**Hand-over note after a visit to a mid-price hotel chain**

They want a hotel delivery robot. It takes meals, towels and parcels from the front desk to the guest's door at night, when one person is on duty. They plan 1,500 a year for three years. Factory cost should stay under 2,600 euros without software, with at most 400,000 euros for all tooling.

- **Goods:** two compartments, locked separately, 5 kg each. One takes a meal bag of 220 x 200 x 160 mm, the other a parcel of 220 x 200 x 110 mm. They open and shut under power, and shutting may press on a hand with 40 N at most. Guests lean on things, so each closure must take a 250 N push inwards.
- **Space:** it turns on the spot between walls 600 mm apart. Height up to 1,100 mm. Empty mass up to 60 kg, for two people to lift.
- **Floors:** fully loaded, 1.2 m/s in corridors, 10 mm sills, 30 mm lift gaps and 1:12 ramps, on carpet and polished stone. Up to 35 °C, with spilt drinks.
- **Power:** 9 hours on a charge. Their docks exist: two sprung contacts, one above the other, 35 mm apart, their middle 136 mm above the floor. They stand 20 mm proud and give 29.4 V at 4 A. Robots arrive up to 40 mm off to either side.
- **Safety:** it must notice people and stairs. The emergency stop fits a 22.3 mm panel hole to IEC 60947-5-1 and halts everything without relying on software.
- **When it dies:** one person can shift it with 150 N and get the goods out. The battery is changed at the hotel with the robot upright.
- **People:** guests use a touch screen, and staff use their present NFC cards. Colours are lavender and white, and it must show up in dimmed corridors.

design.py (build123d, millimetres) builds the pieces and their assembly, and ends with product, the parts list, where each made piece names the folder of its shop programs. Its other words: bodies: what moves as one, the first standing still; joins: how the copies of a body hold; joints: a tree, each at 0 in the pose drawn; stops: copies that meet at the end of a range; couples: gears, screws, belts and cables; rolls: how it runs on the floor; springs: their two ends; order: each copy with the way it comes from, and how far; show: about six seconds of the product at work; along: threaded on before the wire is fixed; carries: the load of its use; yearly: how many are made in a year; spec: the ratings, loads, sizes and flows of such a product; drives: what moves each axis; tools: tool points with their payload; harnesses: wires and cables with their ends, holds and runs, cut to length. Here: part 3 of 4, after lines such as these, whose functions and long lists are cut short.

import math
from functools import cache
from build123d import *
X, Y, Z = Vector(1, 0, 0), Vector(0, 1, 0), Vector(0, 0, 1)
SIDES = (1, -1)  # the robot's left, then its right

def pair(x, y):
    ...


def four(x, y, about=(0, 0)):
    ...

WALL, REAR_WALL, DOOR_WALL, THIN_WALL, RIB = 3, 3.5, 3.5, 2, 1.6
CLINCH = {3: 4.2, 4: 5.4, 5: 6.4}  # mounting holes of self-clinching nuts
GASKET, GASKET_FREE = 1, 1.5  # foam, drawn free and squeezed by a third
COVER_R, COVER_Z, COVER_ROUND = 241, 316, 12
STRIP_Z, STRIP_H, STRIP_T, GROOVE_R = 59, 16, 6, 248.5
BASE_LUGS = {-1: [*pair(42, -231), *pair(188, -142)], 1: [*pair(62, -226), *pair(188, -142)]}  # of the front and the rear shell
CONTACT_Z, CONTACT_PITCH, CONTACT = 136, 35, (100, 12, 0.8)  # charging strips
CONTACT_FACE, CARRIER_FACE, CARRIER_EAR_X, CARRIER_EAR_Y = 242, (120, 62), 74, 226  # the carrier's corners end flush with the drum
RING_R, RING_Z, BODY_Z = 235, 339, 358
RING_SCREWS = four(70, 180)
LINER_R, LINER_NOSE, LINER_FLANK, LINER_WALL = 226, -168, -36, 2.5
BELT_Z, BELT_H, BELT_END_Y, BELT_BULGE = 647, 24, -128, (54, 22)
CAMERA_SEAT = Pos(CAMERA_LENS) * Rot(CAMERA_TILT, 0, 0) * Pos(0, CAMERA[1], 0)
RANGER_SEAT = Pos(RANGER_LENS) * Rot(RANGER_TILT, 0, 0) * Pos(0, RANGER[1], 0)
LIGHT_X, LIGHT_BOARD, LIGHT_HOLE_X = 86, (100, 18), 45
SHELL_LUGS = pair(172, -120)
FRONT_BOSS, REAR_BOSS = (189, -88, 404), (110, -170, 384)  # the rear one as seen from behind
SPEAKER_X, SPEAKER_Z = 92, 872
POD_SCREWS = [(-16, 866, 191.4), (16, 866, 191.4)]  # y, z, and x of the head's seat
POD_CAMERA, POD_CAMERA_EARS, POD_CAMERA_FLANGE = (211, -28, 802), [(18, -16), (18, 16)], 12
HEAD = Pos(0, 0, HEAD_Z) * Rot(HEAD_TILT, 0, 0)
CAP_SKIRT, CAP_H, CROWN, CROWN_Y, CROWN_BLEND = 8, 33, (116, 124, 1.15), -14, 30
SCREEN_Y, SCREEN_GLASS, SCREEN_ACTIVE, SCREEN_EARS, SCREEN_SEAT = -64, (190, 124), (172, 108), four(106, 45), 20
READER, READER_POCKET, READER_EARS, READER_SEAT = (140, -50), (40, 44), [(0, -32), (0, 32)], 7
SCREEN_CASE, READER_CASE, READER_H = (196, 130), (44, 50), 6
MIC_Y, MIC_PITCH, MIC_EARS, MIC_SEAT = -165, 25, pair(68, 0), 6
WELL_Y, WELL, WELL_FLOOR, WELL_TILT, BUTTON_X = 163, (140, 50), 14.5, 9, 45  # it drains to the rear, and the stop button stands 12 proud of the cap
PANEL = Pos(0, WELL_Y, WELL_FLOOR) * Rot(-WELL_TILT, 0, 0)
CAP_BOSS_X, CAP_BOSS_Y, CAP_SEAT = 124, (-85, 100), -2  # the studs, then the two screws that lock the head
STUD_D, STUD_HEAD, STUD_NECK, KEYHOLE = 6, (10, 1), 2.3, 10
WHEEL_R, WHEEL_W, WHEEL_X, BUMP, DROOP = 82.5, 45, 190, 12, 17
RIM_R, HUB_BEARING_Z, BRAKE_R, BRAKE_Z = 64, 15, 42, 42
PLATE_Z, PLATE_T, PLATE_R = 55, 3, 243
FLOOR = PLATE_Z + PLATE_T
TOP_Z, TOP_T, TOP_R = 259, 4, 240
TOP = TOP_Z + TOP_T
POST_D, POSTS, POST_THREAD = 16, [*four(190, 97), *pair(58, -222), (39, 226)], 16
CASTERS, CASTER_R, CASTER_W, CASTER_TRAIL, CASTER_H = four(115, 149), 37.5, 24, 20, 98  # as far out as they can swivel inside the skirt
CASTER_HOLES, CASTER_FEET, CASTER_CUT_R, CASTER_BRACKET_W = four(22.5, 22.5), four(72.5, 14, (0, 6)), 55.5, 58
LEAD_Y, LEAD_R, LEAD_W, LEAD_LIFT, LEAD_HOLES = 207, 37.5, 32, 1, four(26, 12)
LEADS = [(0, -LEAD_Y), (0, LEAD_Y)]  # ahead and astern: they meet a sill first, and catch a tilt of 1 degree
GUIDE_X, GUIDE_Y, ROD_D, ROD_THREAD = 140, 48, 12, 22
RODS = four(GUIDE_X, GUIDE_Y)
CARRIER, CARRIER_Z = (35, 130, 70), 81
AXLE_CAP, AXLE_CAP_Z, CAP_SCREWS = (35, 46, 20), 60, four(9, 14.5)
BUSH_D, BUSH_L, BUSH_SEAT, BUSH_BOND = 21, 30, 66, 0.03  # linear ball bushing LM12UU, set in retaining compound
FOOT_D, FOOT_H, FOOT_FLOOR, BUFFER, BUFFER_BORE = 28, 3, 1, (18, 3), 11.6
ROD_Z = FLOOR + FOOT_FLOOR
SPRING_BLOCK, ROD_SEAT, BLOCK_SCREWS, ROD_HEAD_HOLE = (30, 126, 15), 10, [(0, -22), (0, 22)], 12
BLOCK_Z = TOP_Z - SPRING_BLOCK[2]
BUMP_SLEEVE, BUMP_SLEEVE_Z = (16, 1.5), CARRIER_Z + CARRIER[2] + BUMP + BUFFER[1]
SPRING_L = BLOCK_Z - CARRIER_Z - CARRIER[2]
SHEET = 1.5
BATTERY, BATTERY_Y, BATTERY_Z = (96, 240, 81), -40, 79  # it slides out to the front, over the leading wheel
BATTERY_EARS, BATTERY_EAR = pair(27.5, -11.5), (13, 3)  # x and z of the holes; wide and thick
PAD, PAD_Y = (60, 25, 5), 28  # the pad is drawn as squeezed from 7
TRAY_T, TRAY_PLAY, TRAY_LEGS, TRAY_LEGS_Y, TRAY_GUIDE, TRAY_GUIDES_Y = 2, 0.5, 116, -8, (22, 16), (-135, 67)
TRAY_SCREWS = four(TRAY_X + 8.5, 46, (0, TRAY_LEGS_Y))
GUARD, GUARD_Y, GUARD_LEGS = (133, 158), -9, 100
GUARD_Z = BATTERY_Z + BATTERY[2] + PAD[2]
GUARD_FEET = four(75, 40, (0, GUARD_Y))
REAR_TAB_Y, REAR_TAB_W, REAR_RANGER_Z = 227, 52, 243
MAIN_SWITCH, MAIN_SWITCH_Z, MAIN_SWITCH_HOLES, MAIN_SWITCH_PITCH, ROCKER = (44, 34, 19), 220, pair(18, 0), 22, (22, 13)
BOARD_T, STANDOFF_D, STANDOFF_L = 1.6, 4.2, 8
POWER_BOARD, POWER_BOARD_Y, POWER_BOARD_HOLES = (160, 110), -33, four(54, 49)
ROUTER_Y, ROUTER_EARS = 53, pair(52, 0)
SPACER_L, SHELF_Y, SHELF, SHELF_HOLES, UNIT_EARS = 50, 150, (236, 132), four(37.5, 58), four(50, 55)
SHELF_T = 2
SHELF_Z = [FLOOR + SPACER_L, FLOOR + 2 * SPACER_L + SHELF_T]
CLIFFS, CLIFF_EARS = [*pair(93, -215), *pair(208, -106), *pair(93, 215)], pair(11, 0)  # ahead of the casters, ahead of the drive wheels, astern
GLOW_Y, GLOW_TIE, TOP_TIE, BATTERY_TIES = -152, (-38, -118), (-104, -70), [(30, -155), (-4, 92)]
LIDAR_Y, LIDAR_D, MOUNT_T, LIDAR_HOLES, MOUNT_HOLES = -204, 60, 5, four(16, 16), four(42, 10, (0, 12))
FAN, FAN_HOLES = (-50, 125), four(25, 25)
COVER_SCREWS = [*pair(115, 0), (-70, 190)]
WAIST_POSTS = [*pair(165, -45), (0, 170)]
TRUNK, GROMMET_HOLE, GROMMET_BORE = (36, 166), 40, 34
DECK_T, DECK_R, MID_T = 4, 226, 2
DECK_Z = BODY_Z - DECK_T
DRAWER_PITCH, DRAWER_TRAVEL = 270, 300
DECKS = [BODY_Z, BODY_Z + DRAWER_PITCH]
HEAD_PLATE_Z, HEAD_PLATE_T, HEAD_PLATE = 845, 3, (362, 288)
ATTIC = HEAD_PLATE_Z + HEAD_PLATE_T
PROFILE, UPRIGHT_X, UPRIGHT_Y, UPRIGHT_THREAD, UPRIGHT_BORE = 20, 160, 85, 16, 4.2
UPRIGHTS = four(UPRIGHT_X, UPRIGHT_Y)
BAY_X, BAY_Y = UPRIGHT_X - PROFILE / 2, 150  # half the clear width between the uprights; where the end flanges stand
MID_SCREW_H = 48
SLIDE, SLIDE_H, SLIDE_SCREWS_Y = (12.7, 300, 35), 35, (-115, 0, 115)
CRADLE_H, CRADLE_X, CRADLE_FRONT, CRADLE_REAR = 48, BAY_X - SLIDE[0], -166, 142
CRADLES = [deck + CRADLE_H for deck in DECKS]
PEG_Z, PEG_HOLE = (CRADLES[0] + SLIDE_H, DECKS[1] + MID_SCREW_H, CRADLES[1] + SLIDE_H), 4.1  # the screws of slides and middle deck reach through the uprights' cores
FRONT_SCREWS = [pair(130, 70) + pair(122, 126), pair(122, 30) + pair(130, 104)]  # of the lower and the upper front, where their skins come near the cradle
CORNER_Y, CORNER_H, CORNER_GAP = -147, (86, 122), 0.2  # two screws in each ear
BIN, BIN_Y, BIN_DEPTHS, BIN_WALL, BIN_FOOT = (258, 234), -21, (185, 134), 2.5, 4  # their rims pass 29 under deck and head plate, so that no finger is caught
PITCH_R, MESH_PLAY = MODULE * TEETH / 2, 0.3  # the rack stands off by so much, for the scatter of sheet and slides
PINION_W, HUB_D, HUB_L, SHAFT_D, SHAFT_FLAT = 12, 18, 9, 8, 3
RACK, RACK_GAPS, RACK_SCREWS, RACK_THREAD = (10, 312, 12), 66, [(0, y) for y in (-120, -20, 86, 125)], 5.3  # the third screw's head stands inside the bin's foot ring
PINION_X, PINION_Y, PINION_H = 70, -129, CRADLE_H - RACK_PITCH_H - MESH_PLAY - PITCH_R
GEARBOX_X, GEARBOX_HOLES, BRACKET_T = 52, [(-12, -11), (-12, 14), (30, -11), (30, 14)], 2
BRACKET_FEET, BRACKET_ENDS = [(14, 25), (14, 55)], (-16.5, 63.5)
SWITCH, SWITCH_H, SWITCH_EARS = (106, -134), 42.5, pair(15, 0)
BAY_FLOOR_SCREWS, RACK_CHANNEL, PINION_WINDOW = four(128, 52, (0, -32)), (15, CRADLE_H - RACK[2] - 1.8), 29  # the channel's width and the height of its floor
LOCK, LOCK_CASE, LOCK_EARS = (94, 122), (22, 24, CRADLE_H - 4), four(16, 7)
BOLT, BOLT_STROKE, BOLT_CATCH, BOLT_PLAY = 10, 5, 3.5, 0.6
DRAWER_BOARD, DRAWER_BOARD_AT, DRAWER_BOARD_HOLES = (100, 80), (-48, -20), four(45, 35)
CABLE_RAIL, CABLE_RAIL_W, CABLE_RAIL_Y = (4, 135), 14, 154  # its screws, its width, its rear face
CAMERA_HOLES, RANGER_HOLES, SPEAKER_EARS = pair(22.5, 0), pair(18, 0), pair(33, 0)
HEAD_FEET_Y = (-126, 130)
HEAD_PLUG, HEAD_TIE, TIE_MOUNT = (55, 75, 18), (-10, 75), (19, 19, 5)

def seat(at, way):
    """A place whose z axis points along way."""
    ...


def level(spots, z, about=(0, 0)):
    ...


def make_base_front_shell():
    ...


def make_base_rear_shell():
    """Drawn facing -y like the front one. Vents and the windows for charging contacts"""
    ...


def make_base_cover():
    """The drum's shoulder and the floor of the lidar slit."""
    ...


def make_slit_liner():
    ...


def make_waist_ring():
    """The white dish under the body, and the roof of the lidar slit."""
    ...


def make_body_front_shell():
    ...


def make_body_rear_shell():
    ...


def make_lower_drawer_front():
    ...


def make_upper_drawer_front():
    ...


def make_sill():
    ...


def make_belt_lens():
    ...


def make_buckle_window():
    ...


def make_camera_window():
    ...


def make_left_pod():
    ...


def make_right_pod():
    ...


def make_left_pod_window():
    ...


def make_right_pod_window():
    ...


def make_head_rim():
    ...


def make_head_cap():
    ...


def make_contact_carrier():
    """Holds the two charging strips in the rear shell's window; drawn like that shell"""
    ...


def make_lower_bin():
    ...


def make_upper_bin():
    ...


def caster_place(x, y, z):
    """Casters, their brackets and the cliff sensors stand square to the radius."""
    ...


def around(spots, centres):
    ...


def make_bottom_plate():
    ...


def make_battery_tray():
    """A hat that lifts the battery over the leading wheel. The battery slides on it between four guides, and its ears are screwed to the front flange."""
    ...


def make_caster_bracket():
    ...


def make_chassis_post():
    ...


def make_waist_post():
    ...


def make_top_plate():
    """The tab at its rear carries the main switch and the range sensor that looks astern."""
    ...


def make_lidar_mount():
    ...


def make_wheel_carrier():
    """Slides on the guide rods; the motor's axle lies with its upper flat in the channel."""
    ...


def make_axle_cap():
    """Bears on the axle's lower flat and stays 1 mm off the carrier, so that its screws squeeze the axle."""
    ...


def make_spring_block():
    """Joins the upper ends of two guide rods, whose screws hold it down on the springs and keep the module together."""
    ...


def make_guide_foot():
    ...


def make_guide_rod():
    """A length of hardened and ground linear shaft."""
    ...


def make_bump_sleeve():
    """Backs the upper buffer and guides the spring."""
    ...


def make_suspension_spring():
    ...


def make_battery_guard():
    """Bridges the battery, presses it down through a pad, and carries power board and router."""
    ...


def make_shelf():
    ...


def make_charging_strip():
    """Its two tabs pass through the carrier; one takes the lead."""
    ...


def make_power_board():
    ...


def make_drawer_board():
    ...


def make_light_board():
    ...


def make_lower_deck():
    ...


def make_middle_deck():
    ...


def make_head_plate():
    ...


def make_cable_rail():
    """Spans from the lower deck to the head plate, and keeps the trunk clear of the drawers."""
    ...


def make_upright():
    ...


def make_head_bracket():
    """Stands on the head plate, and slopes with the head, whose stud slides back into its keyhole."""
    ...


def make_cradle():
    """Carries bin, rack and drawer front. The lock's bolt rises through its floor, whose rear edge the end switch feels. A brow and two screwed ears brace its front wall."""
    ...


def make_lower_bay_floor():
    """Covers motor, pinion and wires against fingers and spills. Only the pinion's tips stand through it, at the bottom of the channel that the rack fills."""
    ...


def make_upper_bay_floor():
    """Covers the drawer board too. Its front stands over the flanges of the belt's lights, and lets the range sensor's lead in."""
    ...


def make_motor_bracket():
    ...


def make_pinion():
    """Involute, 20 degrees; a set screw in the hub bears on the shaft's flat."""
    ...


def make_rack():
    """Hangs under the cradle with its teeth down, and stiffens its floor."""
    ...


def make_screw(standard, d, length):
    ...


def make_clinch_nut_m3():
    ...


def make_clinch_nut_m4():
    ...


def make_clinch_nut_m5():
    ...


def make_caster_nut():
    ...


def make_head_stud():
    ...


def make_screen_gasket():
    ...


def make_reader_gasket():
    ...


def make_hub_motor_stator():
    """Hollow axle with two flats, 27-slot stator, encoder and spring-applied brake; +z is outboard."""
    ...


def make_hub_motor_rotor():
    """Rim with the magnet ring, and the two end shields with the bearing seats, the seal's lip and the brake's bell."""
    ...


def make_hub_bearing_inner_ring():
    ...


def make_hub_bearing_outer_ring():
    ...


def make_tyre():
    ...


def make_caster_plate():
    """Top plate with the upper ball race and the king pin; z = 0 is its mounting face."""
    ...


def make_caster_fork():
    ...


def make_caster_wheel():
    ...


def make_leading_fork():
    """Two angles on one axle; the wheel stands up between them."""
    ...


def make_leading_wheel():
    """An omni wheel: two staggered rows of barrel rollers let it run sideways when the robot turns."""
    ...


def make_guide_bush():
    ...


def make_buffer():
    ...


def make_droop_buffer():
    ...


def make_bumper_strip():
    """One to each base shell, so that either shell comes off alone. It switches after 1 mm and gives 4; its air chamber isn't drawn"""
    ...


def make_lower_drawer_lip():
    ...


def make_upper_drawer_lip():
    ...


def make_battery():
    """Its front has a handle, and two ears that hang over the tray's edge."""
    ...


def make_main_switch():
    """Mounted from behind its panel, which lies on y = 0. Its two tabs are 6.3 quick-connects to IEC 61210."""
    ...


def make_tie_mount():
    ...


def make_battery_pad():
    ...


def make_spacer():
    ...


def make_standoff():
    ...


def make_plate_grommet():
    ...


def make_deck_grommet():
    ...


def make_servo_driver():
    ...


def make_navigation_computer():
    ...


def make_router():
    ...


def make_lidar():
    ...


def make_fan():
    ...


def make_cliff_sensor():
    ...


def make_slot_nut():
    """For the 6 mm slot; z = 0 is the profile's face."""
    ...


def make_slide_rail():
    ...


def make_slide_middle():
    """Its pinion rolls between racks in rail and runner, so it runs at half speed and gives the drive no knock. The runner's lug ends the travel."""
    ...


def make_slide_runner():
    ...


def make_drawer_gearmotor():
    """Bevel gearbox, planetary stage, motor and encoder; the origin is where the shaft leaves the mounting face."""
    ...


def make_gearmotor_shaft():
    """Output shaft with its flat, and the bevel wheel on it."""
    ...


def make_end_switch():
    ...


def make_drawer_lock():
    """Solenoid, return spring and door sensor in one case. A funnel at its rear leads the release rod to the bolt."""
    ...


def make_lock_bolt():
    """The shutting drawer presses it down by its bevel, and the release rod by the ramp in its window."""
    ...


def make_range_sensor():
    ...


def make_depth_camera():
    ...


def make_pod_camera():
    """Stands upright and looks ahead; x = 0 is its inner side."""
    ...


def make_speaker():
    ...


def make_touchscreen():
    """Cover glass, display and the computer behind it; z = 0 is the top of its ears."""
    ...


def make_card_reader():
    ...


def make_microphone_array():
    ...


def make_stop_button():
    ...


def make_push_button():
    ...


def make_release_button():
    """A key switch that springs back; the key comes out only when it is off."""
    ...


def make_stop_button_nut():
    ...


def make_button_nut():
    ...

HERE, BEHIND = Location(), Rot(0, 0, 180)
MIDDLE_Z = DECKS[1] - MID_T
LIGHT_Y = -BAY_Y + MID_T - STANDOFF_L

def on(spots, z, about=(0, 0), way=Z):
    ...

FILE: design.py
def each(outer, inner):
    return [a * b for a in outer for b in inner]


def inward(x, y, z):
    """On a side wall of the drawer bay, with z toward the middle and y along the drawers."""
    return Location((x, y, z), (0, -math.copysign(90, x), 0))


WHEELS = [Location((side * WHEEL_X, 0, WHEEL_R), (0, side * 90, 0)) for side in SIDES]
BRACKETS = [caster_place(x, y, FLOOR) for x, y in CASTERS]
SLIDES = [inward(side * BAY_X, 0, z + SLIDE_H) for z in CRADLES for side in SIDES]
GEARBOXES = [Pos(GEARBOX_X, PINION_Y, deck + PINION_H) for deck in DECKS]
SWITCHES, LOCKS = ([Pos(*spot, deck) for deck in DECKS] for spot in (SWITCH, LOCK))
CLIFF_SENSORS = [caster_place(x, y, FLOOR) for x, y in CLIFFS]
LIGHTS = [*(Location((side * LIGHT_X, LIGHT_Y, BELT_Z), (90, 0, 0)) for side in SIDES), Location((0, GLOW_Y, FLOOR - STANDOFF_L), (180, 0, 0))]
POD_CAMERAS = [Location((side * POD_CAMERA[0], *POD_CAMERA[1:]), (0, 90 - side * 90, 0)) for side in SIDES]
SPEAKERS = [Pos(side * SPEAKER_X, BAY_Y + HEAD_PLATE_T, SPEAKER_Z) for side in SIDES]
PINION_HUB_X = PINION_X - PINION_W / 2 - HUB_L

PLACES = {
    "Bottom plate": [Pos(0, 0, PLATE_Z)],
    "Caster bracket": BRACKETS,
    "Caster plate": [caster_place(x, y, CASTER_H) for x, y in CASTERS],
    "Caster nut": each(BRACKETS, on(CASTER_HOLES, CASTER_H - 4 - FLOOR, way=-Z)),
    "Caster fork": on(CASTERS, CASTER_H),
    "Caster wheel": on(CASTERS, CASTER_R, (0, CASTER_TRAIL), X),
    "Leading fork": on(LEADS, PLATE_Z),
    "Leading wheel": on(LEADS, LEAD_R + LEAD_LIFT, way=X),
    "Hub motor stator": WHEELS,
    "Hub motor rotor": WHEELS,
    "Hub bearing inner ring": each(WHEELS, [Pos(0, 0, HUB_BEARING_Z), Pos(0, 0, -HUB_BEARING_Z - 10)]),
    "Hub bearing outer ring": each(WHEELS, [Pos(0, 0, HUB_BEARING_Z), Pos(0, 0, -HUB_BEARING_Z - 10)]),
    "Tyre": WHEELS,
    "Wheel carrier": each([HERE, BEHIND], [Pos(GUIDE_X, 0, CARRIER_Z)]),
    "Axle cap": on(pair(GUIDE_X, 0), AXLE_CAP_Z),
    "Guide bush": each(on(RODS, CARRIER_Z), [Pos(0, 0, 1), Pos(0, 0, BUSH_SEAT - BUSH_L)]),
    "Guide foot": on(RODS, FLOOR),
    "Guide rod": on(RODS, ROD_Z),
    "Buffer": on(RODS, BUMP_SLEEVE_Z - BUFFER[1]),
    "Droop buffer": on(RODS, FLOOR + FOOT_H),
    "Bump sleeve": on(RODS, BUMP_SLEEVE_Z),
    "Suspension spring": on(RODS, CARRIER_Z + CARRIER[2]),
    "Spring block": on(pair(GUIDE_X, 0), BLOCK_Z),
    "Chassis post": on(POSTS, FLOOR),
    "Battery": [Pos(0, BATTERY_Y, BATTERY_Z)],
    "Battery tray": [Pos(0, 0, FLOOR)],
    "Battery pad": [Pos(0, PAD_Y, BATTERY_Z + BATTERY[2])],
    "Battery guard": [Pos(0, GUARD_Y, FLOOR)],
    "Main switch": [Pos(0, REAR_TAB_Y - TOP_T, MAIN_SWITCH_Z)],
    "Power board": [Pos(0, POWER_BOARD_Y, GUARD_Z + STANDOFF_L)],
    "Router": [Pos(0, ROUTER_Y, GUARD_Z + SHEET)],
    "Spacer": on(SHELF_HOLES, FLOOR, (0, SHELF_Y)) + on(SHELF_HOLES, SHELF_Z[0] + SHELF_T, (0, SHELF_Y)) + on(COVER_SCREWS, TOP),
    "Shelf": [Pos(0, SHELF_Y, z) for z in SHELF_Z],
    "Servo driver": [Pos(0, SHELF_Y, SHELF_Z[0] + SHELF_T)],
    "Navigation computer": [Pos(0, SHELF_Y, SHELF_Z[1] + SHELF_T)],
    "Cliff sensor": CLIFF_SENSORS,
    "Standoff": (on(POWER_BOARD_HOLES, GUARD_Z, (0, POWER_BOARD_Y)) + on(DRAWER_BOARD_HOLES, MIDDLE_Z, DRAWER_BOARD_AT)
                 + each(LIGHTS, on(pair(LIGHT_HOLE_X, 0), -STANDOFF_L))),
    "Light board": LIGHTS,
    "Top plate": [Pos(0, 0, TOP_Z)],
    "Plate grommet": on([TRUNK], TOP_Z),
    "Lidar mount": [Pos(0, LIDAR_Y, TOP)],
    "Lidar": [Pos(0, LIDAR_Y, TOP + MOUNT_T)],
    "Fan": on([FAN], TOP),
    "Waist post": on(WAIST_POSTS, TOP),
    "Base front shell": [HERE],
    "Base rear shell": [BEHIND],
    "Contact carrier": [BEHIND * Pos(0, 0, CONTACT_Z)],

    "Charging strip": [Location((0, CONTACT_FACE, CONTACT_Z + side * CONTACT_PITCH / 2), (-90, 0, 0)) for side in SIDES],
    "Bumper strip": each([HERE, BEHIND], [Pos(0, 0, STRIP_Z)]),
    "Base cover": [HERE],
    "Slit liner": [Pos(0, 0, COVER_Z)],
    "Waist ring": [HERE],
    "Lower deck": [Pos(0, 0, DECK_Z)],
    "Deck grommet": on([TRUNK], DECK_Z),
    "Upright": on(UPRIGHTS, BODY_Z),
    "Slot nut": [inward(x, y, z) * Rot(0, 0, 90) for z in PEG_Z for x, y in four(BAY_X, UPRIGHT_Y)],
    "Middle deck": [Pos(0, 0, MIDDLE_Z)],
    "Head plate": [Pos(0, 0, HEAD_PLATE_Z)],
    "Cable rail": [Plane((*CABLE_RAIL, BODY_Z), x_dir=Z, z_dir=-Y).location],
    "Slide rail": SLIDES,
    "Slide middle": SLIDES,
    "Slide runner": SLIDES,
    "Motor bracket": [Pos(GEARBOX_X, PINION_Y, deck) for deck in DECKS],
    "Drawer gearmotor": GEARBOXES,
    "Gearmotor shaft": GEARBOXES,
    "Pinion": [Location((PINION_HUB_X, PINION_Y, deck + PINION_H), (0, 90, 0)) for deck in DECKS],
    "End switch": SWITCHES,
    "Drawer lock": LOCKS,
    "Lock bolt": LOCKS,
    "Drawer board": on([DRAWER_BOARD_AT], MIDDLE_Z + STANDOFF_L),
    "Lower bay floor": [Pos(0, 0, DECKS[0])],
    "Upper bay floor": [Pos(0, 0, DECKS[1])],
    "Range sensor": [RANGER_SEAT, BEHIND * Pos(0, -REAR_TAB_Y, REAR_RANGER_Z)],
    "Depth camera": [CAMERA_SEAT],
    "Speaker": SPEAKERS,
    "Cradle": [Pos(0, 0, z) for z in CRADLES],
    "Rack": [Pos(PINION_X, 0, z) for z in CRADLES],
    "Lower bin": [Pos(0, BIN_Y, CRADLES[0] + SHEET)],
    "Upper bin": [Pos(0, BIN_Y, CRADLES[1] + SHEET)],
    "Lower drawer front": [HERE],
    "Upper drawer front": [HERE],
    "Lower drawer lip": [HERE],
    "Upper drawer lip": [HERE],
    "Sill": [HERE],
    "Body front shell": [HERE],
    "Body rear shell": [BEHIND],
    "Belt lens": [HERE],
    "Buckle window": [HERE],
    "Camera window": [HERE],
    "Left pod": [HERE],
    "Right pod": [HERE],
    "Left pod window": [HERE],
    "Right pod window": [HERE],
    "Pod camera": POD_CAMERAS,
    "Head cap": [HEAD],
    "Head rim": [HEAD],
    "Head bracket": on(pair(CAP_BOSS_X, 0), ATTIC),
    "Touchscreen": [HEAD * Pos(0, SCREEN_Y, SCREEN_SEAT)],
    "Card reader": [HEAD * Pos(*READER, READER_SEAT)],
    "Screen gasket": [HEAD * Pos(0, SCREEN_Y, CAP_H - WALL - GASKET)],
    "Reader gasket": [HEAD * Pos(*READER, READER_SEAT + READER_H)],
    "Head stud": each([HEAD], on(pair(CAP_BOSS_X, CAP_BOSS_Y[0]), CAP_SEAT, way=-Z)),
    "Microphone array": [HEAD * Pos(0, MIC_Y, MIC_SEAT)],
    "Tie mount": [HEAD * Location((*HEAD_TIE, CAP_H - WALL), (180, 0, 0))],
    "Stop button": [HEAD * PANEL],
    "Stop button nut": [HEAD * PANEL * seat((0, 0, -WALL), -Z)],
    "Push button": [HEAD * PANEL * Pos(BUTTON_X, 0)],
    "Release button": [HEAD * PANEL * Pos(-BUTTON_X, 0)],
    "Button nut": each([HEAD * PANEL], on(pair(BUTTON_X, 0), -WALL, way=-Z)),
}

# Machine screws that clamp only metal carry a thread-locking patch.
M3X6, M3X8, M4X6, M4X8 = ("ISO4762", 3, 6), ("ISO4762", 3, 8), ("ISO7380", 4, 6), ("ISO7380", 4, 8)
M4X10, M4X12, M4X16, M6X16 = ("ISO7380", 4, 10), ("ISO7380", 4, 12), ("ISO7380", 4, 16), ("ISO7380", 6, 16)
M5X10 = ("ISO4762", 5, 10)
SMALL, LARGE = ("TAPPING", 2.9, 9.5), ("TAPPING", 4.2, 13)
SCREWS = {
    "Caster screw": (M6X16, each(BRACKETS, on(CASTER_HOLES, CASTER_H + PLATE_T - FLOOR))),
    "Bracket screw": (M5X10, each(BRACKETS, on(CASTER_FEET, PLATE_T))),
    "Leading fork screw": (M4X8, on(around(LEAD_HOLES, LEADS), PLATE_Z - 2, way=-Z)),
    "Axle screw": (("ISO4762", 6, 35), on(around(CAP_SCREWS, pair(GUIDE_X, 0)), AXLE_CAP_Z, way=-Z)),
    "Rod foot screw": (M6X16, on(RODS, PLATE_Z, way=-Z)),
    "Rod top screw": (("ISO4762", 6, 25), on(RODS, TOP_Z)),
    "Block screw": (M6X16, on(around(BLOCK_SCREWS, pair(GUIDE_X, 0)), TOP)),
    "Tray screw": (M4X8, on(TRAY_SCREWS, FLOOR + TRAY_T)),
    "Battery screw": (M4X8, each(PLACES["Battery"], [seat((x, -BATTERY[1] / 2 - BATTERY_EAR[1], z), -Y) for x, z in BATTERY_EARS])),
    "Main switch screw": (M3X8, on(MAIN_SWITCH_HOLES, MAIN_SWITCH_Z, (0, REAR_TAB_Y), Y)),
    "Post foot screw": (M6X16, on(POSTS, PLATE_Z, way=-Z)),
    "Post top screw": (M6X16, on(POSTS, TOP)),
    "Guard screw": (M4X8, on(GUARD_FEET, FLOOR + SHEET)),
    "Power board screw": (M3X6, each(PLACES["Power board"], on(POWER_BOARD_HOLES, BOARD_T))),
    "Router screw": (M3X6, each(PLACES["Router"], on(ROUTER_EARS, 2))),
    "Unit screw": (M4X8, each(PLACES["Shelf"], on(UNIT_EARS, SHELF_T + 2))),
    "Shelf screw": (M4X8, on(SHELF_HOLES, SHELF_Z[1] + SHELF_T, (0, SHELF_Y))),
    "Cliff sensor screw": (M3X6, each(CLIFF_SENSORS, on(CLIFF_EARS, 2))),
    "Light board screw": (M3X6, each(LIGHTS, on(pair(LIGHT_HOLE_X, 0), BOARD_T))),
    "Lidar screw": (M4X12, on(LIDAR_HOLES, TOP, (0, LIDAR_Y), -Z)),
    "Mount screw": (M4X12, on(MOUNT_HOLES, TOP + MOUNT_T, (0, LIDAR_Y))),
    "Fan screw": (("ISO7380", 4, 25), on(FAN_HOLES, TOP + 15, FAN)),
    "Waist foot screw": (M6X16, on(WAIST_POSTS, TOP_Z, way=-Z)),
    "Waist top screw": (M6X16, on(WAIST_POSTS, BODY_Z)),
    "Base shell screw": (M4X10, [half * place for half, end in ((HERE, -1), (BEHIND, 1)) for place in on(BASE_LUGS[end], PLATE_Z - WALL, way=-Z)]),
    "Contact carrier screw": (SMALL, on(pair(CARRIER_EAR_X, CARRIER_EAR_Y - THIN_WALL), CONTACT_Z, way=-Y)),
    "Cover screw": (M4X12, on(COVER_SCREWS, COVER_Z + LINER_WALL)),
    "Ring screw": (LARGE, on(RING_SCREWS, BODY_Z)),
    "Upright screw": (("ISO4762", 5, 16), on(UPRIGHTS, DECK_Z, way=-Z) + on(UPRIGHTS, ATTIC)),
    "Cable rail screw": (M4X8, on([CABLE_RAIL], BODY_Z + SHEET) + on([CABLE_RAIL], HEAD_PLATE_Z - SHEET, way=-Z)),
    "Deck screw": (M4X16, [inward(x, y, DECKS[1] + MID_SCREW_H) for x, y in four(BAY_X - MID_T, UPRIGHT_Y)]),
    "Rail screw": (M4X16, each(SLIDES, on([(0, -UPRIGHT_Y), (0, UPRIGHT_Y)], 1.5))),
    "Runner screw": (M4X6, each(SLIDES, on([(0, y) for y in SLIDE_SCREWS_Y], SLIDE[0] + SHEET))),
    "Gearmotor screw": (M3X8, each(GEARBOXES, [seat((BRACKET_T, y, z), X) for y, z in GEARBOX_HOLES])),
    "Motor bracket screw": (M4X8, each(PLACES["Motor bracket"], on(BRACKET_FEET, BRACKET_T))),
    "Set screw": (("ISO4026", 4, 6), [Pos(PINION_HUB_X + HUB_L / 2, PINION_Y, deck + PINION_H + SHAFT_FLAT + 6) for deck in DECKS]),
    "Switch screw": (M3X8, each(SWITCHES, on(SWITCH_EARS, 2))),
    "Lock screw": (M3X8, each(LOCKS, on(LOCK_EARS, 2))),
    "Drawer board screw": (M3X6, each(PLACES["Drawer board"], on(DRAWER_BOARD_HOLES, BOARD_T))),
    "Bay floor screw": (M4X8, [place for deck in DECKS for place in on(BAY_FLOOR_SCREWS, deck + THIN_WALL)]),
    "Range sensor screw": (M3X8, [sensor * place for sensor, t in zip(PLACES["Range sensor"], (MID_T, TOP_T)) for place in on(RANGER_HOLES, 0, (0, t), Y)]),
    "Depth camera screw": (M3X8, each([CAMERA_SEAT], on(CAMERA_HOLES, 0, (0, HEAD_PLATE_T), Y))),
    "Speaker screw": (M3X8, each(SPEAKERS, on(SPEAKER_EARS, 0, (0, 2), Y))),
    "Rack screw": (M3X6, each(PLACES["Rack"], on(RACK_SCREWS, SHEET))),
    "Corner screw": (M4X6, [seat((side * (CRADLE_X + CORNER_GAP + SHEET), CORNER_Y, floor + h), X * side) for floor in CRADLES for side in SIDES for h in CORNER_H]),
    "Drawer front screw": (("TAPPING", 4.2, 9.5), [seat((x, CRADLE_FRONT + SHEET, floor + z), Y) for floor, spots in zip(CRADLES, FRONT_SCREWS) for x, z in spots]),
    "Shell lug screw": (M4X10, each([HERE, BEHIND], on(SHELL_LUGS, ATTIC + WALL))),
    "Front shell screw": (LARGE, on(pair(FRONT_BOSS[0], FRONT_BOSS[1] + DECK_T), FRONT_BOSS[2], way=Y)),
    "Rear shell screw": (M4X10, on(pair(REAR_BOSS[0], WALL - REAR_BOSS[1]), REAR_BOSS[2], way=Y)),
    "Pod screw": (LARGE, [seat((side * x, y, z), -X * side) for side in SIDES for y, z, x in POD_SCREWS]),
    "Pod camera screw": (SMALL, each(POD_CAMERAS, [seat((POD_CAMERA_FLANGE, y, z), -X) for y, z in POD_CAMERA_EARS])),
    "Head unit screw": (SMALL, each(PLACES["Touchscreen"], on(SCREEN_EARS, -2, way=-Z)) + each(PLACES["Card reader"], on(READER_EARS, -2, way=-Z))
                        + each(PLACES["Microphone array"], on(MIC_EARS, -2, way=-Z))),
    "Head cap screw": (LARGE, each(PLACES["Head stud"], [Pos(0, 0, STUD_NECK + STUD_HEAD[1])])),
    "Head screw": (M4X8, each([HEAD], on(pair(CAP_BOSS_X, CAP_BOSS_Y[1]), CAP_SEAT + WALL))),
    "Head foot screw": (M4X8, each(PLACES["Head bracket"], on([(0, y) for y in HEAD_FEET_Y], BRACKET_T))),
}
PLACES.update({name: places for name, (_, places) in SCREWS.items()})

# Sheet that is too thin for a thread has self-clinching nuts on its far face. For each screw: what it clamps, and the sheets that share its copies.
BOTTOM, LID, ROOF, BOTH_DECKS = [("Bottom plate-1", PLATE_T)], [("Top plate-1", TOP_T)], [("Head plate-1", HEAD_PLATE_T)], [("Lower deck-1", DECK_T), ("Middle deck-1", MID_T)]
CLINCHED = {
    "Bracket screw": (PLATE_T, BOTTOM), "Leading fork screw": (2, BOTTOM), "Guard screw": (SHEET, BOTTOM), "Base shell screw": (WALL, BOTTOM),
    "Tray screw": (TRAY_T, BOTTOM), "Battery screw": (BATTERY_EAR[1], [("Battery tray-1", TRAY_T)]),
    "Lock screw": (2, BOTH_DECKS), "Bay floor screw": (THIN_WALL, BOTH_DECKS),
    "Router screw": (2, [("Battery guard-1", SHEET)]), "Unit screw": (2, [("Shelf-1", SHELF_T), ("Shelf-2", SHELF_T)]),
    "Mount screw": (MOUNT_T, LID), "Fan screw": (15, LID),
    "Motor bracket screw": (BRACKET_T, BOTH_DECKS), "Switch screw": (2, BOTH_DECKS), "Rear shell screw": (WALL, BOTH_DECKS[:1]),
    "Cable rail screw": (SHEET, BOTH_DECKS[:1] + ROOF), "Shell lug screw": (WALL, ROOF), "Speaker screw": (2, ROOF), "Head foot screw": (BRACKET_T, ROOF),
    "Head screw": (WALL, [("Head bracket-1", BRACKET_T), ("Head bracket-2", BRACKET_T)]),
    "Corner screw": (SHEET + CORNER_GAP, [("Cradle-1", SHEET), ("Cradle-2", SHEET)]),
}
NUT_SHEETS = {}


def clinch(d, places, clamped, sheets):
    nuts = PLACES.setdefault(f"Clinch nut M{d}", [])
    for k, place in enumerate(places):
        sheet, t = sheets[k * len(sheets) // len(places)]
        nuts.append(place * seat((0, 0, -clamped - t), -Z))
        NUT_SHEETS[f"Clinch nut M{d}-{len(nuts)}"] = sheet


for screw_name, through in CLINCHED.items():
    clinch(SCREWS[screw_name][0][1], PLACES[screw_name], *through)
clinch(4, PLACES["Spacer"][:4], 0, BOTTOM)
clinch(4, PLACES["Spacer"][8:], 0, LID)


def copies(name, piece):
    return [place * piece for place in PLACES[name]]


def screws(name):
    return copies(name, make_screw(*SCREWS[name][0]))


if __name__ == "__main__":
    assembly = Compound(children=[
        *copies("Bottom plate", make_bottom_plate()),  # Bottom plate
        *copies("Caster bracket", make_caster_bracket()),  # Caster bracket
        *copies("Caster plate", make_caster_plate()),  # Caster plate
        *copies("Caster nut", make_caster_nut()),  # Caster nut
        *copies("Caster fork", make_caster_fork()),  # Caster fork
        *copies("Caster wheel", make_caster_wheel()),  # Caster wheel
        *copies("Leading fork", make_leading_fork()),  # Leading fork
        *copies("Leading wheel", make_leading_wheel()),  # Leading wheel
        *copies("Hub motor stator", make_hub_motor_stator()),  # Hub motor stator
        *copies("Hub motor rotor", make_hub_motor_rotor()),  # Hub motor rotor
        *copies("Hub bearing inner ring", make_hub_bearing_inner_ring()),  # Hub bearing inner ring
        *copies("Hub bearing outer ring", make_hub_bearing_outer_ring()),  # Hub bearing outer ring
        *copies("Tyre", make_tyre()),  # Tyre
        *copies("Wheel carrier", make_wheel_carrier()),  # Wheel carrier
        *copies("Axle cap", make_axle_cap()),  # Axle cap
        *copies("Guide bush", make_guide_bush()),  # Guide bush
        *copies("Guide foot", make_guide_foot()),  # Guide foot
        *copies("Guide rod", make_guide_rod()),  # Guide rod
        *copies("Buffer", make_buffer()),  # Buffer
        *copies("Droop buffer", make_droop_buffer()),  # Droop buffer
        *copies("Bump sleeve", make_bump_sleeve()),  # Bump sleeve
        *copies("Suspension spring", make_suspension_spring()),  # Suspension spring
        *copies("Spring block", make_spring_block()),  # Spring block
        *copies("Chassis post", make_chassis_post()),  # Chassis post
        *copies("Battery", make_battery()),  # Battery
        *copies("Battery pad", make_battery_pad()),  # Battery pad
        *copies("Battery tray", make_battery_tray()),  # Battery tray
        *copies("Battery guard", make_battery_guard()),  # Battery guard
        *copies("Main switch", make_main_switch()),  # Main switch
        *copies("Power board", make_power_board()),  # Power board
        *copies("Router", make_router()),  # Router
        *copies("Spacer", make_spacer()),  # Spacer
        *copies("Shelf", make_shelf()),  # Shelf
        *copies("Servo driver", make_servo_driver()),  # Servo driver
        *copies("Navigation computer", make_navigation_computer()),  # Navigation computer
        *copies("Cliff sensor", make_cliff_sensor()),  # Cliff sensor
        *copies("Standoff", make_standoff()),  # Standoff
        *copies("Light board", make_light_board()),  # Light board
        *copies("Top plate", make_top_plate()),  # Top plate
        *copies("Plate grommet", make_plate_grommet()),  # Plate grommet
        *copies("Lidar mount", make_lidar_mount()),  # Lidar mount
        *copies("Lidar", make_lidar()),  # Lidar
        *copies("Fan", make_fan()),  # Fan
        *copies("Waist post", make_waist_post()),  # Waist post
        *copies("Base front shell", make_base_front_shell()),  # Base front shell
        *copies("Base rear shell", make_base_rear_shell()),  # Base rear shell
        *copies("Contact carrier", make_contact_carrier()),  # Contact carrier
        *copies("Charging strip", make_charging_strip()),  # Charging strip
        *copies("Bumper strip", make_bumper_strip()),  # Bumper strip
        *copies("Base cover", make_base_cover()),  # Base cover
        *copies("Slit liner", make_slit_liner()),  # Slit liner
        *copies("Waist ring", make_waist_ring()),  # Waist ring
        *copies("Lower deck", make_lower_deck()),  # Lower deck
        *copies("Deck grommet", make_deck_grommet()),  # Deck grommet
        *copies("Upright", make_upright()),  # Upright
        *copies("Slot nut", make_slot_nut()),  # Slot nut
        *copies("Middle deck", make_middle_deck()),  # Middle deck
        *copies("Head plate", make_head_plate()),  # Head plate
        *copies("Cable rail", make_cable_rail()),  # Cable rail
        *copies("Slide rail", make_slide_rail()),  # Slide rail
        *copies("Slide middle", make_slide_middle()),  # Slide middle
        *copies("Slide runner", make_slide_runner()),  # Slide runner
        *copies("Motor bracket", make_motor_bracket()),  # Motor bracket
        *copies("Drawer gearmotor", make_drawer_gearmotor()),  # Drawer gearmotor
        *copies("Gearmotor shaft", make_gearmotor_shaft()),  # Gearmotor shaft
        *copies("Pinion", make_pinion()),  # Pinion
        *copies("End switch", make_end_switch()),  # End switch
        *copies("Drawer lock", make_drawer_lock()),  # Drawer lock
        *copies("Lock bolt", make_lock_bolt()),  # Lock bolt
        *copies("Drawer board", make_drawer_board()),  # Drawer board
        *copies("Lower bay floor", make_lower_bay_floor()),  # Lower bay floor
        *copies("Upper bay floor", make_upper_bay_floor()),  # Upper bay floor
        *copies("Range sensor", make_range_sensor()),  # Range sensor
        *copies("Depth camera", make_depth_camera()),  # Depth camera
        *copies("Speaker", make_speaker()),  # Speaker
        *copies("Cradle", make_cradle()),  # Cradle
        *copies("Rack", make_rack()),  # Rack
        *copies("Lower bin", make_lower_bin()),  # Lower bin
        *copies("Upper bin", make_upper_bin()),  # Upper bin
        *copies("Lower drawer front", make_lower_drawer_front()),  # Lower drawer front
        *copies("Upper drawer front", make_upper_drawer_front()),  # Upper drawer front
        *copies("Lower drawer lip", make_lower_drawer_lip()),  # Lower drawer lip
        *copies("Upper drawer lip", make_upper_drawer_lip()),  # Upper drawer lip
        *copies("Sill", make_sill()),  # Sill
        *copies("Body front shell", make_body_front_shell()),  # Body front shell
        *copies("Body rear shell", make_body_rear_shell()),  # Body rear shell
        *copies("Belt lens", make_belt_lens()),  # Belt lens
        *copies("Buckle window", make_buckle_window()),  # Buckle window
        *copies("Camera window", make_camera_window()),  # Camera window
        *copies("Left pod", make_left_pod()),  # Left pod
        *copies("Right pod", make_right_pod()),  # Right pod
        *copies("Left pod window", make_left_pod_window()),  # Left pod window
        *copies("Right pod window", make_right_pod_window()),  # Right pod window
        *copies("Pod camera", make_pod_camera()),  # Pod camera
        *copies("Head cap", make_head_cap()),  # Head cap
        *copies("Head rim", make_head_rim()),  # Head rim
        *copies("Head bracket", make_head_bracket()),  # Head bracket
        *copies("Touchscreen", make_touchscreen()),  # Touchscreen
        *copies("Card reader", make_card_reader()),  # Card reader
        *copies("Screen gasket", make_screen_gasket()),  # Screen gasket
        *copies("Reader gasket", make_reader_gasket()),  # Reader gasket
        *copies("Head stud", make_head_stud()),  # Head stud
        *copies("Microphone array", make_microphone_array()),  # Microphone array
        *copies("Tie mount", make_tie_mount()),  # Tie mount
        *copies("Stop button", make_stop_button()),  # Stop button
        *copies("Stop button nut", make_stop_button_nut()),  # Stop button nut
        *copies("Push button", make_push_button()),  # Push button
        *copies("Release button", make_release_button()),  # Release button
        *copies("Button nut", make_button_nut()),  # Button nut
        *copies("Clinch nut M3", make_clinch_nut_m3()),  # Clinch nut M3
        *copies("Clinch nut M4", make_clinch_nut_m4()),  # Clinch nut M4
        *copies("Clinch nut M5", make_clinch_nut_m5()),  # Clinch nut M5
        *screws("Caster screw"),  # Caster screw
        *screws("Bracket screw"),  # Bracket screw
        *screws("Leading fork screw"),  # Leading fork screw
        *screws("Axle screw"),  # Axle screw
        *screws("Rod foot screw"),  # Rod foot screw
        *screws("Rod top screw"),  # Rod top screw
        *screws("Block screw"),  # Block screw
        *screws("Tray screw"),  # Tray screw
        *screws("Battery screw"),  # Battery screw
        *screws("Main switch screw"),  # Main switch screw
        *screws("Post foot screw"),  # Post foot screw
        *screws("Post top screw"),  # Post top screw
        *screws("Guard screw"),  # Guard screw
        *screws("Power board screw"),  # Power board screw
        *screws("Router screw"),  # Router screw
        *screws("Unit screw"),  # Unit screw
        *screws("Shelf screw"),  # Shelf screw
        *screws("Cliff sensor screw"),  # Cliff sensor screw
        *screws("Light board screw"),  # Light board screw
        *screws("Lidar screw"),  # Lidar screw
        *screws("Mount screw"),  # Mount screw
        *screws("Fan screw"),  # Fan screw
        *screws("Waist foot screw"),  # Waist foot screw
        *screws("Waist top screw"),  # Waist top screw
        *screws("Base shell screw"),  # Base shell screw
        *screws("Contact carrier screw"),  # Contact carrier screw
        *screws("Cover screw"),  # Cover screw
        *screws("Ring screw"),  # Ring screw
        *screws("Upright screw"),  # Upright screw
        *screws("Cable rail screw"),  # Cable rail screw
        *screws("Deck screw"),  # Deck screw
        *screws("Rail screw"),  # Rail screw
        *screws("Runner screw"),  # Runner screw
        *screws("Gearmotor screw"),  # Gearmotor screw
        *screws("Motor bracket screw"),  # Motor bracket screw
        *screws("Set screw"),  # Set screw
        *screws("Switch screw"),  # Switch screw
        *screws("Lock screw"),  # Lock screw
        *screws("Drawer board screw"),  # Drawer board screw
        *screws("Bay floor screw"),  # Bay floor screw
        *screws("Range sensor screw"),  # Range sensor screw
        *screws("Depth camera screw"),  # Depth camera screw
        *screws("Speaker screw"),  # Speaker screw
        *screws("Rack screw"),  # Rack screw
        *screws("Corner screw"),  # Corner screw
        *screws("Drawer front screw"),  # Drawer front screw
        *screws("Shell lug screw"),  # Shell lug screw
        *screws("Front shell screw"),  # Front shell screw
        *screws("Rear shell screw"),  # Rear shell screw
        *screws("Pod screw"),  # Pod screw
        *screws("Pod camera screw"),  # Pod camera screw
        *screws("Head unit screw"),  # Head unit screw
        *screws("Head cap screw"),  # Head cap screw
        *screws("Head screw"),  # Head screw
        *screws("Head foot screw"),  # Head foot screw
    ])


# ---------------------------------------------------------------- pieces, bodies, joints and the order of assembly
def names(piece, *numbers):
    """The copies of a piece with these numbers, or all of them."""
    return [f"{piece}-{k}" for k in numbers or range(1, len(PLACES[piece]) + 1)]


def share(piece, k):
    """The first (0) or second (1) half of a piece's copies: left and right, or lower and upper."""
    half = len(PLACES[piece]) // 2
    return names(piece)[k * half:(k + 1) * half]


def nuts_of(sheet):
    return [nut for nut, owner in NUT_SHEETS.items() if owner == sheet]


def place_of(copy):
    piece, _, number = copy.rpartition("-")
    return PLACES[piece][int(number) - 1]


def point_on(copy, at):
    return [round(v, 3) for v in (place_of(copy) * Pos(at)).position]


def way_on(copy, way):
    return [round(v, 5) for v in (place_of(copy) * Pos(way)).position - place_of(copy).position]


def made(material, finish, *pieces):
    return {name: {"folder": name.lower().replace(" ", "_").replace("-", "_"), "material": material, "finish": finish} for name in pieces}


def unit(name, material, finish, grams, threads=()):
    return {"bought": name, "material": material, "finish": finish, "grams": grams, **({"threads": list(threads)} if threads else {})}


def tapped(starts, way, d, depth, male=False):
    pitch = {3: 0.5, 4: 0.7}.get(d, 1)
    return [{"male": male, "d": d, "pitch": pitch, "from": list(at), "to": list(Vector(at) + way * depth)} for at in starts]


WHITE, LAVENDER, BLACK, SMOKED = "#ecebf0 plastic", "#8f93d6 paint", "black plastic", "#14141c plastic"
HUB_MOTOR = "6.5 inch brushless servo hub motor 24 V 150 W, 5 N m rated, 12 N m peak, with Hall sensors, 4096-count encoder and spring-applied brake 4 N m"
CASTER = "swivel caster 75 mm, polyurethane, double ball race"
LEAD_CASTER = "recessed omni caster 75 mm, two rows of polyurethane rollers, 40 kg"
BALL_SLIDE = "three-member ball-bearing drawer slide 35 x 12.7 x 300, 300 travel, synchronised by rack and pinion, with end stops and disconnect lever"
GEARMOTOR = "DC gear motor 24 V 12 W, planetary and bevel gears 50:1, back-drivable, 0.75 N m at 64 rpm, with Hall encoder and suppression"
SOLENOID_LOCK = "solenoid bolt lock 12 V 4 W, sprung bolt with 5 mm stroke, with door sensor and push-rod release"

PIECES = {
    **made("ABS", WHITE, "Base front shell", "Base rear shell", "Base cover", "Waist ring", "Sill", "Left pod", "Right pod"),
    **made("ABS", LAVENDER, "Body front shell", "Body rear shell", "Lower drawer front", "Upper drawer front"),
    **made("ABS", "#55535a plastic", "Slit liner", "Lower bay floor", "Upper bay floor"),
    **made("PC-ABS", "#8c898f plastic", "Head cap"),
    **made("PC-ABS", "#2c2b3a plastic", "Head rim"),
    **made("PC-ABS V0", BLACK, "Contact carrier"),
    **made("PC", "#cfe4f3 plastic", "Belt lens"),
    **made("PC", SMOKED, "Buckle window", "Camera window", "Left pod window", "Right pod window"),
    **made("PP", "light grey plastic", "Lower bin", "Upper bin"),
    **made("mild steel S235", "black paint", "Bottom plate"),
    **made("mild steel S235", "zinc steel", "Caster bracket"),
    **made("galvanised steel DX51D", "zinc steel", "Top plate", "Battery guard", "Battery tray", "Shelf", "Middle deck", "Motor bracket", "Head bracket", "Cable rail"),
    **made("galvanised steel DX51D", "light grey paint", "Cradle"),
    **made("aluminium 5052-H32", "aluminium", "Lidar mount", "Lower deck", "Head plate"),
    **made("aluminium 6061-T6", "aluminium", "Wheel carrier", "Axle cap", "Spring block", "Guide foot", "Chassis post"),
    **made("aluminium 6063-T6", "aluminium", "Upright", "Bump sleeve"),
    **made("free-cutting steel 11SMnPb30", "zinc steel", "Waist post"),
    **made("hardened shaft steel", "steel", "Guide rod"),
    **made("spring steel", "blackened steel", "Suspension spring"),
    **made("brass C360", "brass", "Pinion"),
    **made("steel C45", "blackened steel", "Rack"),
    **made("copper", "nickel", "Charging strip"),
    **made("FR4", "green plastic", "Power board", "Drawer board", "Light board"),
    "Hub motor stator": unit(HUB_MOTOR, "steel", "steel", 1830),
    "Hub motor rotor": unit(HUB_MOTOR, "aluminium", "aluminium", 1170),
    "Hub bearing inner ring": unit(HUB_MOTOR, "steel", "steel", 12),
    "Hub bearing outer ring": unit(HUB_MOTOR, "steel", "steel", 27),
    "Tyre": unit(HUB_MOTOR, "rubber", "black rubber", 420),
    "Caster plate": unit(CASTER, "steel", "zinc steel", 140),
    "Caster nut": {"bought": "ISO7040 M6"},
    "Caster fork": unit(CASTER, "steel", "zinc steel", 130),
    "Caster wheel": unit(CASTER, "polyurethane", "dark grey plastic", 125),
    "Leading fork": unit(LEAD_CASTER, "steel", "zinc steel", 50),
    "Leading wheel": unit(LEAD_CASTER, "polyurethane", "dark grey plastic", 150),

    "Guide bush": unit("linear ball bushing LM12UU, 12 x 21 x 30, sealed", "steel", "steel", 38),
    "Buffer": unit("rubber buffer ring 18 x 3 for a 12 mm rod", "rubber", "black rubber", 0.5),
    "Droop buffer": unit("rubber buffer ring 28 x 3 for a 12 mm rod", "rubber", "black rubber", 2),
    "Battery": unit("lithium-ion battery pack 25.2 V 25 Ah with protection board (BMS), SMBus gauge and thermistor", "ABS", "#27508f plastic", 4600),
    "Battery pad": unit("self-adhesive EPDM foam pad 60 x 25 x 7 with a slip film, squeezed to 5", "foam", "black rubber", 2),
    "Main switch": unit("rocker switch and circuit breaker, one pole, 25 A, 65 V DC", "PA6", BLACK, 45, tapped(level(MAIN_SWITCH_HOLES, 0), -Y, 3, 7)),
    "Router": unit("4G and Wi-Fi router, USB, 5 V 3 W", "ABS", BLACK, 180),
    "Servo driver": unit("dual servo driver 24 V, 2 x 15 A, 30 A peak, CAN", "aluminium", "black paint", 450),
    "Navigation computer": unit("fanless navigation computer 12 V 12 W with inertial unit, CAN and inputs", "aluminium", "aluminium", 850),
    "Lidar": unit("2D lidar scanner 270 degrees, 10 m, 12 V 3 W", "PC", SMOKED, 250, tapped(level(LIDAR_HOLES, 0), Z, 4, 9)),
    "Fan": unit("fan 60 x 15, 12 V 1 W", "PBT", BLACK, 35),
    "Cliff sensor": unit("infrared cliff sensor 5 V", "ABS", BLACK, 6),
    "Bumper strip": unit("safety edge (hollow switching profile) 16 x 6 x 785 in blue TPE, self-adhesive, with 8k2 end resistor and lead", "TPE", "#2747ad plastic", 60),
    **{f"{storey} drawer lip": unit("self-adhesive EPDM sponge strip 6 x 5", "foam", "black rubber", 6) for storey in ("Lower", "Upper")},
    "Tie mount": unit("self-adhesive cable tie mount 19 x 19", "PA6", BLACK, 1),
    "Spacer": unit("hex spacer M4 x 50, male-female, 8 across flats", "brass", "nickel", 22,
                   tapped([(0, 0, 0)], -Z, 4, 6, male=True) + tapped([(0, 0, SPACER_L)], -Z, 4, 10)),
    "Standoff": {"bought": "STANDOFF M3x8"},
    **{f"Clinch nut M{d}": {"bought": f"CLINCH M{d}"} for d in CLINCH},
    "Head stud": unit("flanged spacer 6 x 2.3, flange 10 x 1, bore 4.3", "steel", "zinc steel", 1),
    "Screen gasket": unit("self-adhesive foam sealing tape 3 x 1.5, squeezed to 1", "foam", "black rubber", 0.5),
    "Reader gasket": unit("self-adhesive foam sealing tape 2 x 1.5, squeezed to 1", "foam", "black rubber", 0.1),
    "Plate grommet": unit("rubber grommet for a 40 mm hole, 4 mm panel", "rubber", "black rubber", 3),
    "Deck grommet": unit("rubber grommet for a 40 mm hole, 4 mm panel", "rubber", "black rubber", 3),
    "Slot nut": unit("T-slot nut M4 with spring ball, slot 6", "steel", "zinc steel", 2, tapped([(0, 0, -0.4)], -Z, 4, 4.6)),
    "Slide rail": unit(BALL_SLIDE, "steel", "zinc steel", 150),
    "Slide middle": unit(BALL_SLIDE, "steel", "zinc steel", 120),
    "Slide runner": unit(BALL_SLIDE, "steel", "zinc steel", 80, tapped([(0, y, SLIDE[0]) for y in SLIDE_SCREWS_Y], -Z, 4, 5)),
    "Drawer gearmotor": unit(GEARMOTOR, "zinc", "zinc steel", 340, tapped([(0, y, z) for y, z in GEARBOX_HOLES], -X, 3, 7)),
    "Gearmotor shaft": unit(GEARMOTOR, "steel", "steel", 35),
    "End switch": unit("inductive proximity sensor 18 x 18, 8 mm range, NPN, 10 to 30 V", "PBT", "#e08a1e plastic", 25),
    "Drawer lock": unit(SOLENOID_LOCK, "steel", "zinc steel", 85),
    "Lock bolt": unit(SOLENOID_LOCK, "steel", "steel", 28),
    "Range sensor": unit("time-of-flight range sensor 5 V 0.5 W, serial", "ABS", BLACK, 20, tapped(level(RANGER_HOLES, 0), -Y, 3, 7)),
    "Depth camera": unit("stereo depth camera, USB, 5 V 2 W", "aluminium", "black paint", 40, tapped(level(CAMERA_HOLES, 0), -Y, 3, 7)),
    "Pod camera": unit("stereo camera module, USB, 5 V 1 W", "ABS", BLACK, 30),
    "Speaker": unit("boxed speaker 4 ohm 3 W", "ABS", BLACK, 45),
    "Touchscreen": unit("8 inch touchscreen computer 12 V 8 W with audio amplifier and antennas", "glass", "#1b1b20 plastic", 650),
    "Card reader": unit("NFC card reader module, USB, 5 V", "ABS", SMOKED, 20),
    "Microphone array": unit("five-microphone array, USB, 5 V", "ABS", BLACK, 18),
    "Stop button": unit("emergency stop button 22 mm, latching, 2 NC, 24 V 3 A", "PA6", "#c0281e plastic", 35, tapped([(0, 0, 0)], -Z, 22, 12, male=True)),
    "Stop button nut": unit("panel nut M22 x 1", "brass", "nickel", 5, tapped([(0, 0, 0)], Z, 22, 3)),
    "Push button": unit("latching push button 16 mm, 24 V 2 A", "stainless steel", "stainless steel", 15, tapped([(0, 0, 0)], -Z, 16, 12, male=True)),
    "Release button": unit("key switch 16 mm, momentary, 36 V 1 A", "stainless steel", "stainless steel", 20, tapped([(0, 0, 0)], -Z, 16, 12, male=True)),
    "Button nut": unit("panel nut M16 x 1", "brass", "nickel", 3, tapped([(0, 0, 0)], Z, 16, 3)),
    **{name: {"bought": f"{standard} {'M' * (standard != 'TAPPING')}{d}x{length}"} for name, ((standard, d, length), _) in SCREWS.items()},
}

HANDS, STOREYS = ("left", "right"), ("lower", "upper")
BODIES, JOINTS, STOPS, SPRINGS, COUPLES, DRIVES = {"frame": ["Bottom plate-1"]}, [], [], [], [], []


def joint(name, kind, parent, pieces, at, axis, **more):
    BODIES[name] = pieces
    JOINTS.append({"name": name, "type": kind, "on": parent, "moves": name, "at": list(at), "axis": list(axis), **more})


def shares(k, *pieces):
    return [copy for piece in pieces for copy in share(piece, k)]


for k, (hand, side) in enumerate(zip(HANDS, SIDES)):
    sprung, wheel, carrier = f"{hand} suspension", f"{hand} wheel", f"Wheel carrier-{k + 1}"
    joint(sprung, "slide", "frame", shares(k, "Wheel carrier", "Axle cap", "Axle screw", "Guide bush", "Hub motor stator", "Hub bearing inner ring"),
          (side * GUIDE_X, 0, WHEEL_R), Z, range=[-DROOP, BUMP])  # each wheel rides on its own springs, and drops only where the floor does
    joint(wheel, "hinge", sprung, shares(k, "Hub motor rotor", "Hub bearing outer ring", "Tyre"), (side * WHEEL_X, 0, WHEEL_R), X)
    STOPS += [{"joint": sprung, "at": end, "between": [carrier, share(buffer, k)[0]]} for end, buffer in ((-DROOP, "Droop buffer"), (BUMP, "Buffer"))]
    SPRINGS += [{"copy": copy, "from": [sprung, point_on(copy, (0, 0, 0))], "to": ["frame", point_on(copy, (0, 0, SPRING_L))]} for copy in share("Suspension spring", k)]
    DRIVES.append({"joint": wheel, "by": shares(k, "Hub motor stator", "Hub motor rotor"), "rated": 5, "peak": 12, "speed": 1040, "brake": True})
for k, (x, y) in enumerate(CASTERS, 1):
    joint(f"caster {k} swivel", "hinge", "frame", [f"Caster fork-{k}"], (x, y, CASTER_H - 10), Z)
    joint(f"caster {k} wheel", "hinge", f"caster {k} swivel", [f"Caster wheel-{k}"], (x, y + CASTER_TRAIL, CASTER_R), X)
for name, wheel, (x, y) in zip(("leading wheel", "rear leading wheel"), names("Leading wheel"), LEADS):
    joint(name, "hinge", "frame", [wheel], (x, y, LEAD_R + LEAD_LIFT), X)
for k, storey in enumerate(STOREYS):
    drawer, pinion, lock = f"{storey} drawer", f"{storey} pinion", f"{storey} lock"
    joint(lock, "slide", "frame", share("Lock bolt", k), (*LOCK, CRADLES[k]), -Z, range=[0, BOLT_STROKE])
    joint(drawer, "slide", "frame", shares(k, "Cradle", "Rack", "Rack screw", "Slide runner", "Runner screw", "Corner screw", "Drawer front screw") + nuts_of(f"Cradle-{k + 1}")
          + [f"{storey.title()} {piece}-1" for piece in ("bin", "drawer front", "drawer lip")], (0, 0, CRADLES[k] + SLIDE_H), -Y, range=[0, DRAWER_TRAVEL],  # to the slides' own stops
          after={lock: BOLT_STROKE})
    for hand, middle, runner in zip(HANDS, share("Slide middle", k), share("Slide runner", k)):
        joint(f"{storey} {hand} slide", "slide", "frame", [middle], place_of(middle).position, -Y, range=[0, DRAWER_TRAVEL / 2])
        COUPLES.append({"follows": f"{storey} {hand} slide", "drive": drawer, "ratio": 0.5, "between": [middle, runner], "unit": True})
    joint(pinion, "hinge", "frame", shares(k, "Gearmotor shaft", "Pinion", "Set screw"), (PINION_X, PINION_Y, DECKS[k] + PINION_H), X)
    COUPLES.append({"follows": pinion, "drive": drawer, "ratio": math.degrees(1 / PITCH_R), "between": shares(k, "Pinion", "Rack")})
    # The peak is what the bridge's current limit allows in opening; in shutting it allows 25 N. Without current a hand moves the drawer; only the lock holds it, and only when it is shut.
    DRIVES.append({"joint": drawer, "by": shares(k, "Drawer gearmotor", "Gearmotor shaft"), "rated": 45, "peak": 65, "speed": 100, "brake": False})
    DRIVES.append({"joint": lock, "by": shares(k, "Drawer lock", "Lock bolt"), "rated": 4, "peak": 6, "speed": 50, "brake": False})

JOINS = [
    *([bush, f"Wheel carrier-{k + 1}", "glue"] for k in (0, 1) for bush in share("Guide bush", k)),
    # The buffers are stretched onto their rods
    *([buffer, rod, "press"] for kind in ("Buffer", "Droop buffer") for buffer, rod in zip(names(kind), names("Guide rod"))),
    # Standoffs and nuts are self-clinching: the sheet flows into their groove and knurl
    *([standoff, sheet, "press"] for standoff, sheet in zip(names("Standoff"), ["Battery guard-1"] * 4 + ["Middle deck-1"] * 8 + ["Bottom plate-1"] * 2)),
    *([nut, sheet, "press"] for nut, sheet in NUT_SHEETS.items()),
    *([strip, "Contact carrier-1", "glue"] for strip in names("Charging strip")),
    *([f"{lens}-1", "Body front shell-1", "glue"] for lens in ("Belt lens", "Buckle window", "Camera window")),
    *([f"{hand.title()} pod window-1", f"{hand.title()} pod-1", "glue"] for hand in HANDS),
    *([strip, f"Base {end} shell-1", "glue"] for strip, end in zip(names("Bumper strip"), ("front", "rear"))),
    ["Screen gasket-1", "Touchscreen-1", "glue"],
    ["Reader gasket-1", "Card reader-1", "glue"],
    *([f"{storey.title()} drawer lip-1", f"{storey.title()} drawer front-1", "glue"] for storey in STOREYS),
    ["Battery pad-1", "Battery guard-1", "glue"],
    ["Tie mount-1", "Head cap-1", "glue"],
    ["Sill-1", "Waist ring-1", "glue"],
    ["Head rim-1", "Head cap-1", "glue"],
    ["Lower bin-1", "Cradle-1", "rests"],
    ["Upper bin-1", "Cradle-2", "rests"],
]


def put(what, way=Z, travel=300):
    """One step: a piece's copies, a list of copies or a group, from way."""
    what = what if isinstance(what, list) else [what] if what.startswith("@") else names(what)
    return [{"put": what, "from": list(way), "travel": travel}]


def led(what, *moves):
    """One step in several straight moves, from its place outward."""
    return [{"put": what, "path": [list(move) for move in moves]}]


def fix(what, travel=None):
    """Screws or nuts, each along its own axis: a step for each direction."""
    what, steps = what if isinstance(what, list) else names(what), {}
    for copy in what:
        steps.setdefault(tuple(way_on(copy, Z)), []).append(copy)
    return [step for way, group in steps.items() for step in put(group, way, travel or SCREWS[group[0].rpartition("-")[0]][0][2] + 8)]


def begin(first):
    return [{"put": [first]}] + fix(nuts_of(first), 8)


def aside(name, first, *steps):
    return [{"group": name, "steps": begin(first) + [step for some in steps for step in some]}]


def caster_steps(k):
    bracket, share_of_four = f"Caster bracket-{k}", slice(4 * k - 4, 4 * k)
    nuts = [led([nut], -Z * 10, way_on(bracket, Y * math.copysign(80, y))) for nut, (_, y) in zip(names("Caster nut")[share_of_four], CASTER_HOLES)]
    return (aside(f"caster {k}", bracket, put([f"Caster {part}-{k}" for part in ("plate", "fork", "wheel")], -Z), fix(names("Caster screw")[share_of_four]), *nuts)
            + led([f"@caster {k}"], Z * 3, -Y * 10, Z * 300))


def drive_module(k):
    """A lever press holds the block down on the springs (125 N) while the rods' top screws go in; the springs are put at that length"""
    bushes = share("Guide bush", k)
    return aside(f"{HANDS[k]} drive", f"Wheel carrier-{k + 1}", put(bushes[1::2], -Z, 80), put(bushes[0::2], -Z, 40),
                 put(shares(k, "Hub motor stator", "Hub motor rotor", "Hub bearing inner ring", "Hub bearing outer ring", "Tyre"), -Z, 200),
                 put(share("Axle cap", k), -Z, 100), fix(share("Axle screw", k)), put(share("Guide rod", k)),
                 put(share("Droop buffer", k), -Z, 100), put(share("Guide foot", k), -Z, 100), put(share("Buffer", k)), put(share("Bump sleeve", k)),
                 put(share("Suspension spring", k)), put(share("Spring block", k)), fix(share("Rod top screw", k)))


def drawer_drive(k):
    return aside(f"{STOREYS[k]} drawer drive", f"Motor bracket-{k + 1}", put(shares(k, "Drawer gearmotor", "Gearmotor shaft"), -X, 60),
                 fix(share("Gearmotor screw", k)), put(share("Pinion", k), X, 60), fix(share("Set screw", k)))


def deck_fittings(k):
    return (put(f"@{STOREYS[k]} drawer drive") + fix(share("Motor bracket screw", k)) + put(share("End switch", k)) + fix(share("Switch screw", k))
            + put(shares(k, "Drawer lock", "Lock bolt")) + fix(share("Lock screw", k)))


def slide_steps(k):
    """The rails' screws are driven through the holes of the middle members."""
    return [step for members in zip(share("Slide rail", k), share("Slide middle", k)) for step in put(list(members), Z, 500)] + fix(share("Rail screw", k), 35)


def drawer_goes_in(k):
    """Pushed in by hand: its rack turns the pinion, and its floor presses the bolt down."""
    return [{**step, "aside": {f"Lock bolt-{k + 1}": [0, 0, -BOLT_STROKE]}} for step in put(f"@{STOREYS[k]} drawer", -Y, 500)]


def drawer_steps(k):
    (left, right), storey = share("Slide runner", k), STOREYS[k]
    return (aside(f"{storey} front", f"{storey.title()} drawer front-1", put(f"{storey.title()} drawer lip", Y))
            + aside(f"{storey} drawer", f"Cradle-{k + 1}", fix(share("Corner screw", k)), put(share("Rack", k), -Z), fix(share("Rack screw", k)), put([left], X), put([right], -X),
                    fix(share("Runner screw", k)), put(f"@{storey} front", -Y), fix(share("Drawer front screw", k)), put(f"{storey.title()} bin")))


def pod_steps(k):
    hand = HANDS[k].title()
    return aside(f"{HANDS[k]} pod", f"{hand} pod-1", put(f"{hand} pod window", -Y), put(share("Pod camera", k), -X * SIDES[k]), fix(share("Pod camera screw", k)))


UP = HEAD.z_axis.direction
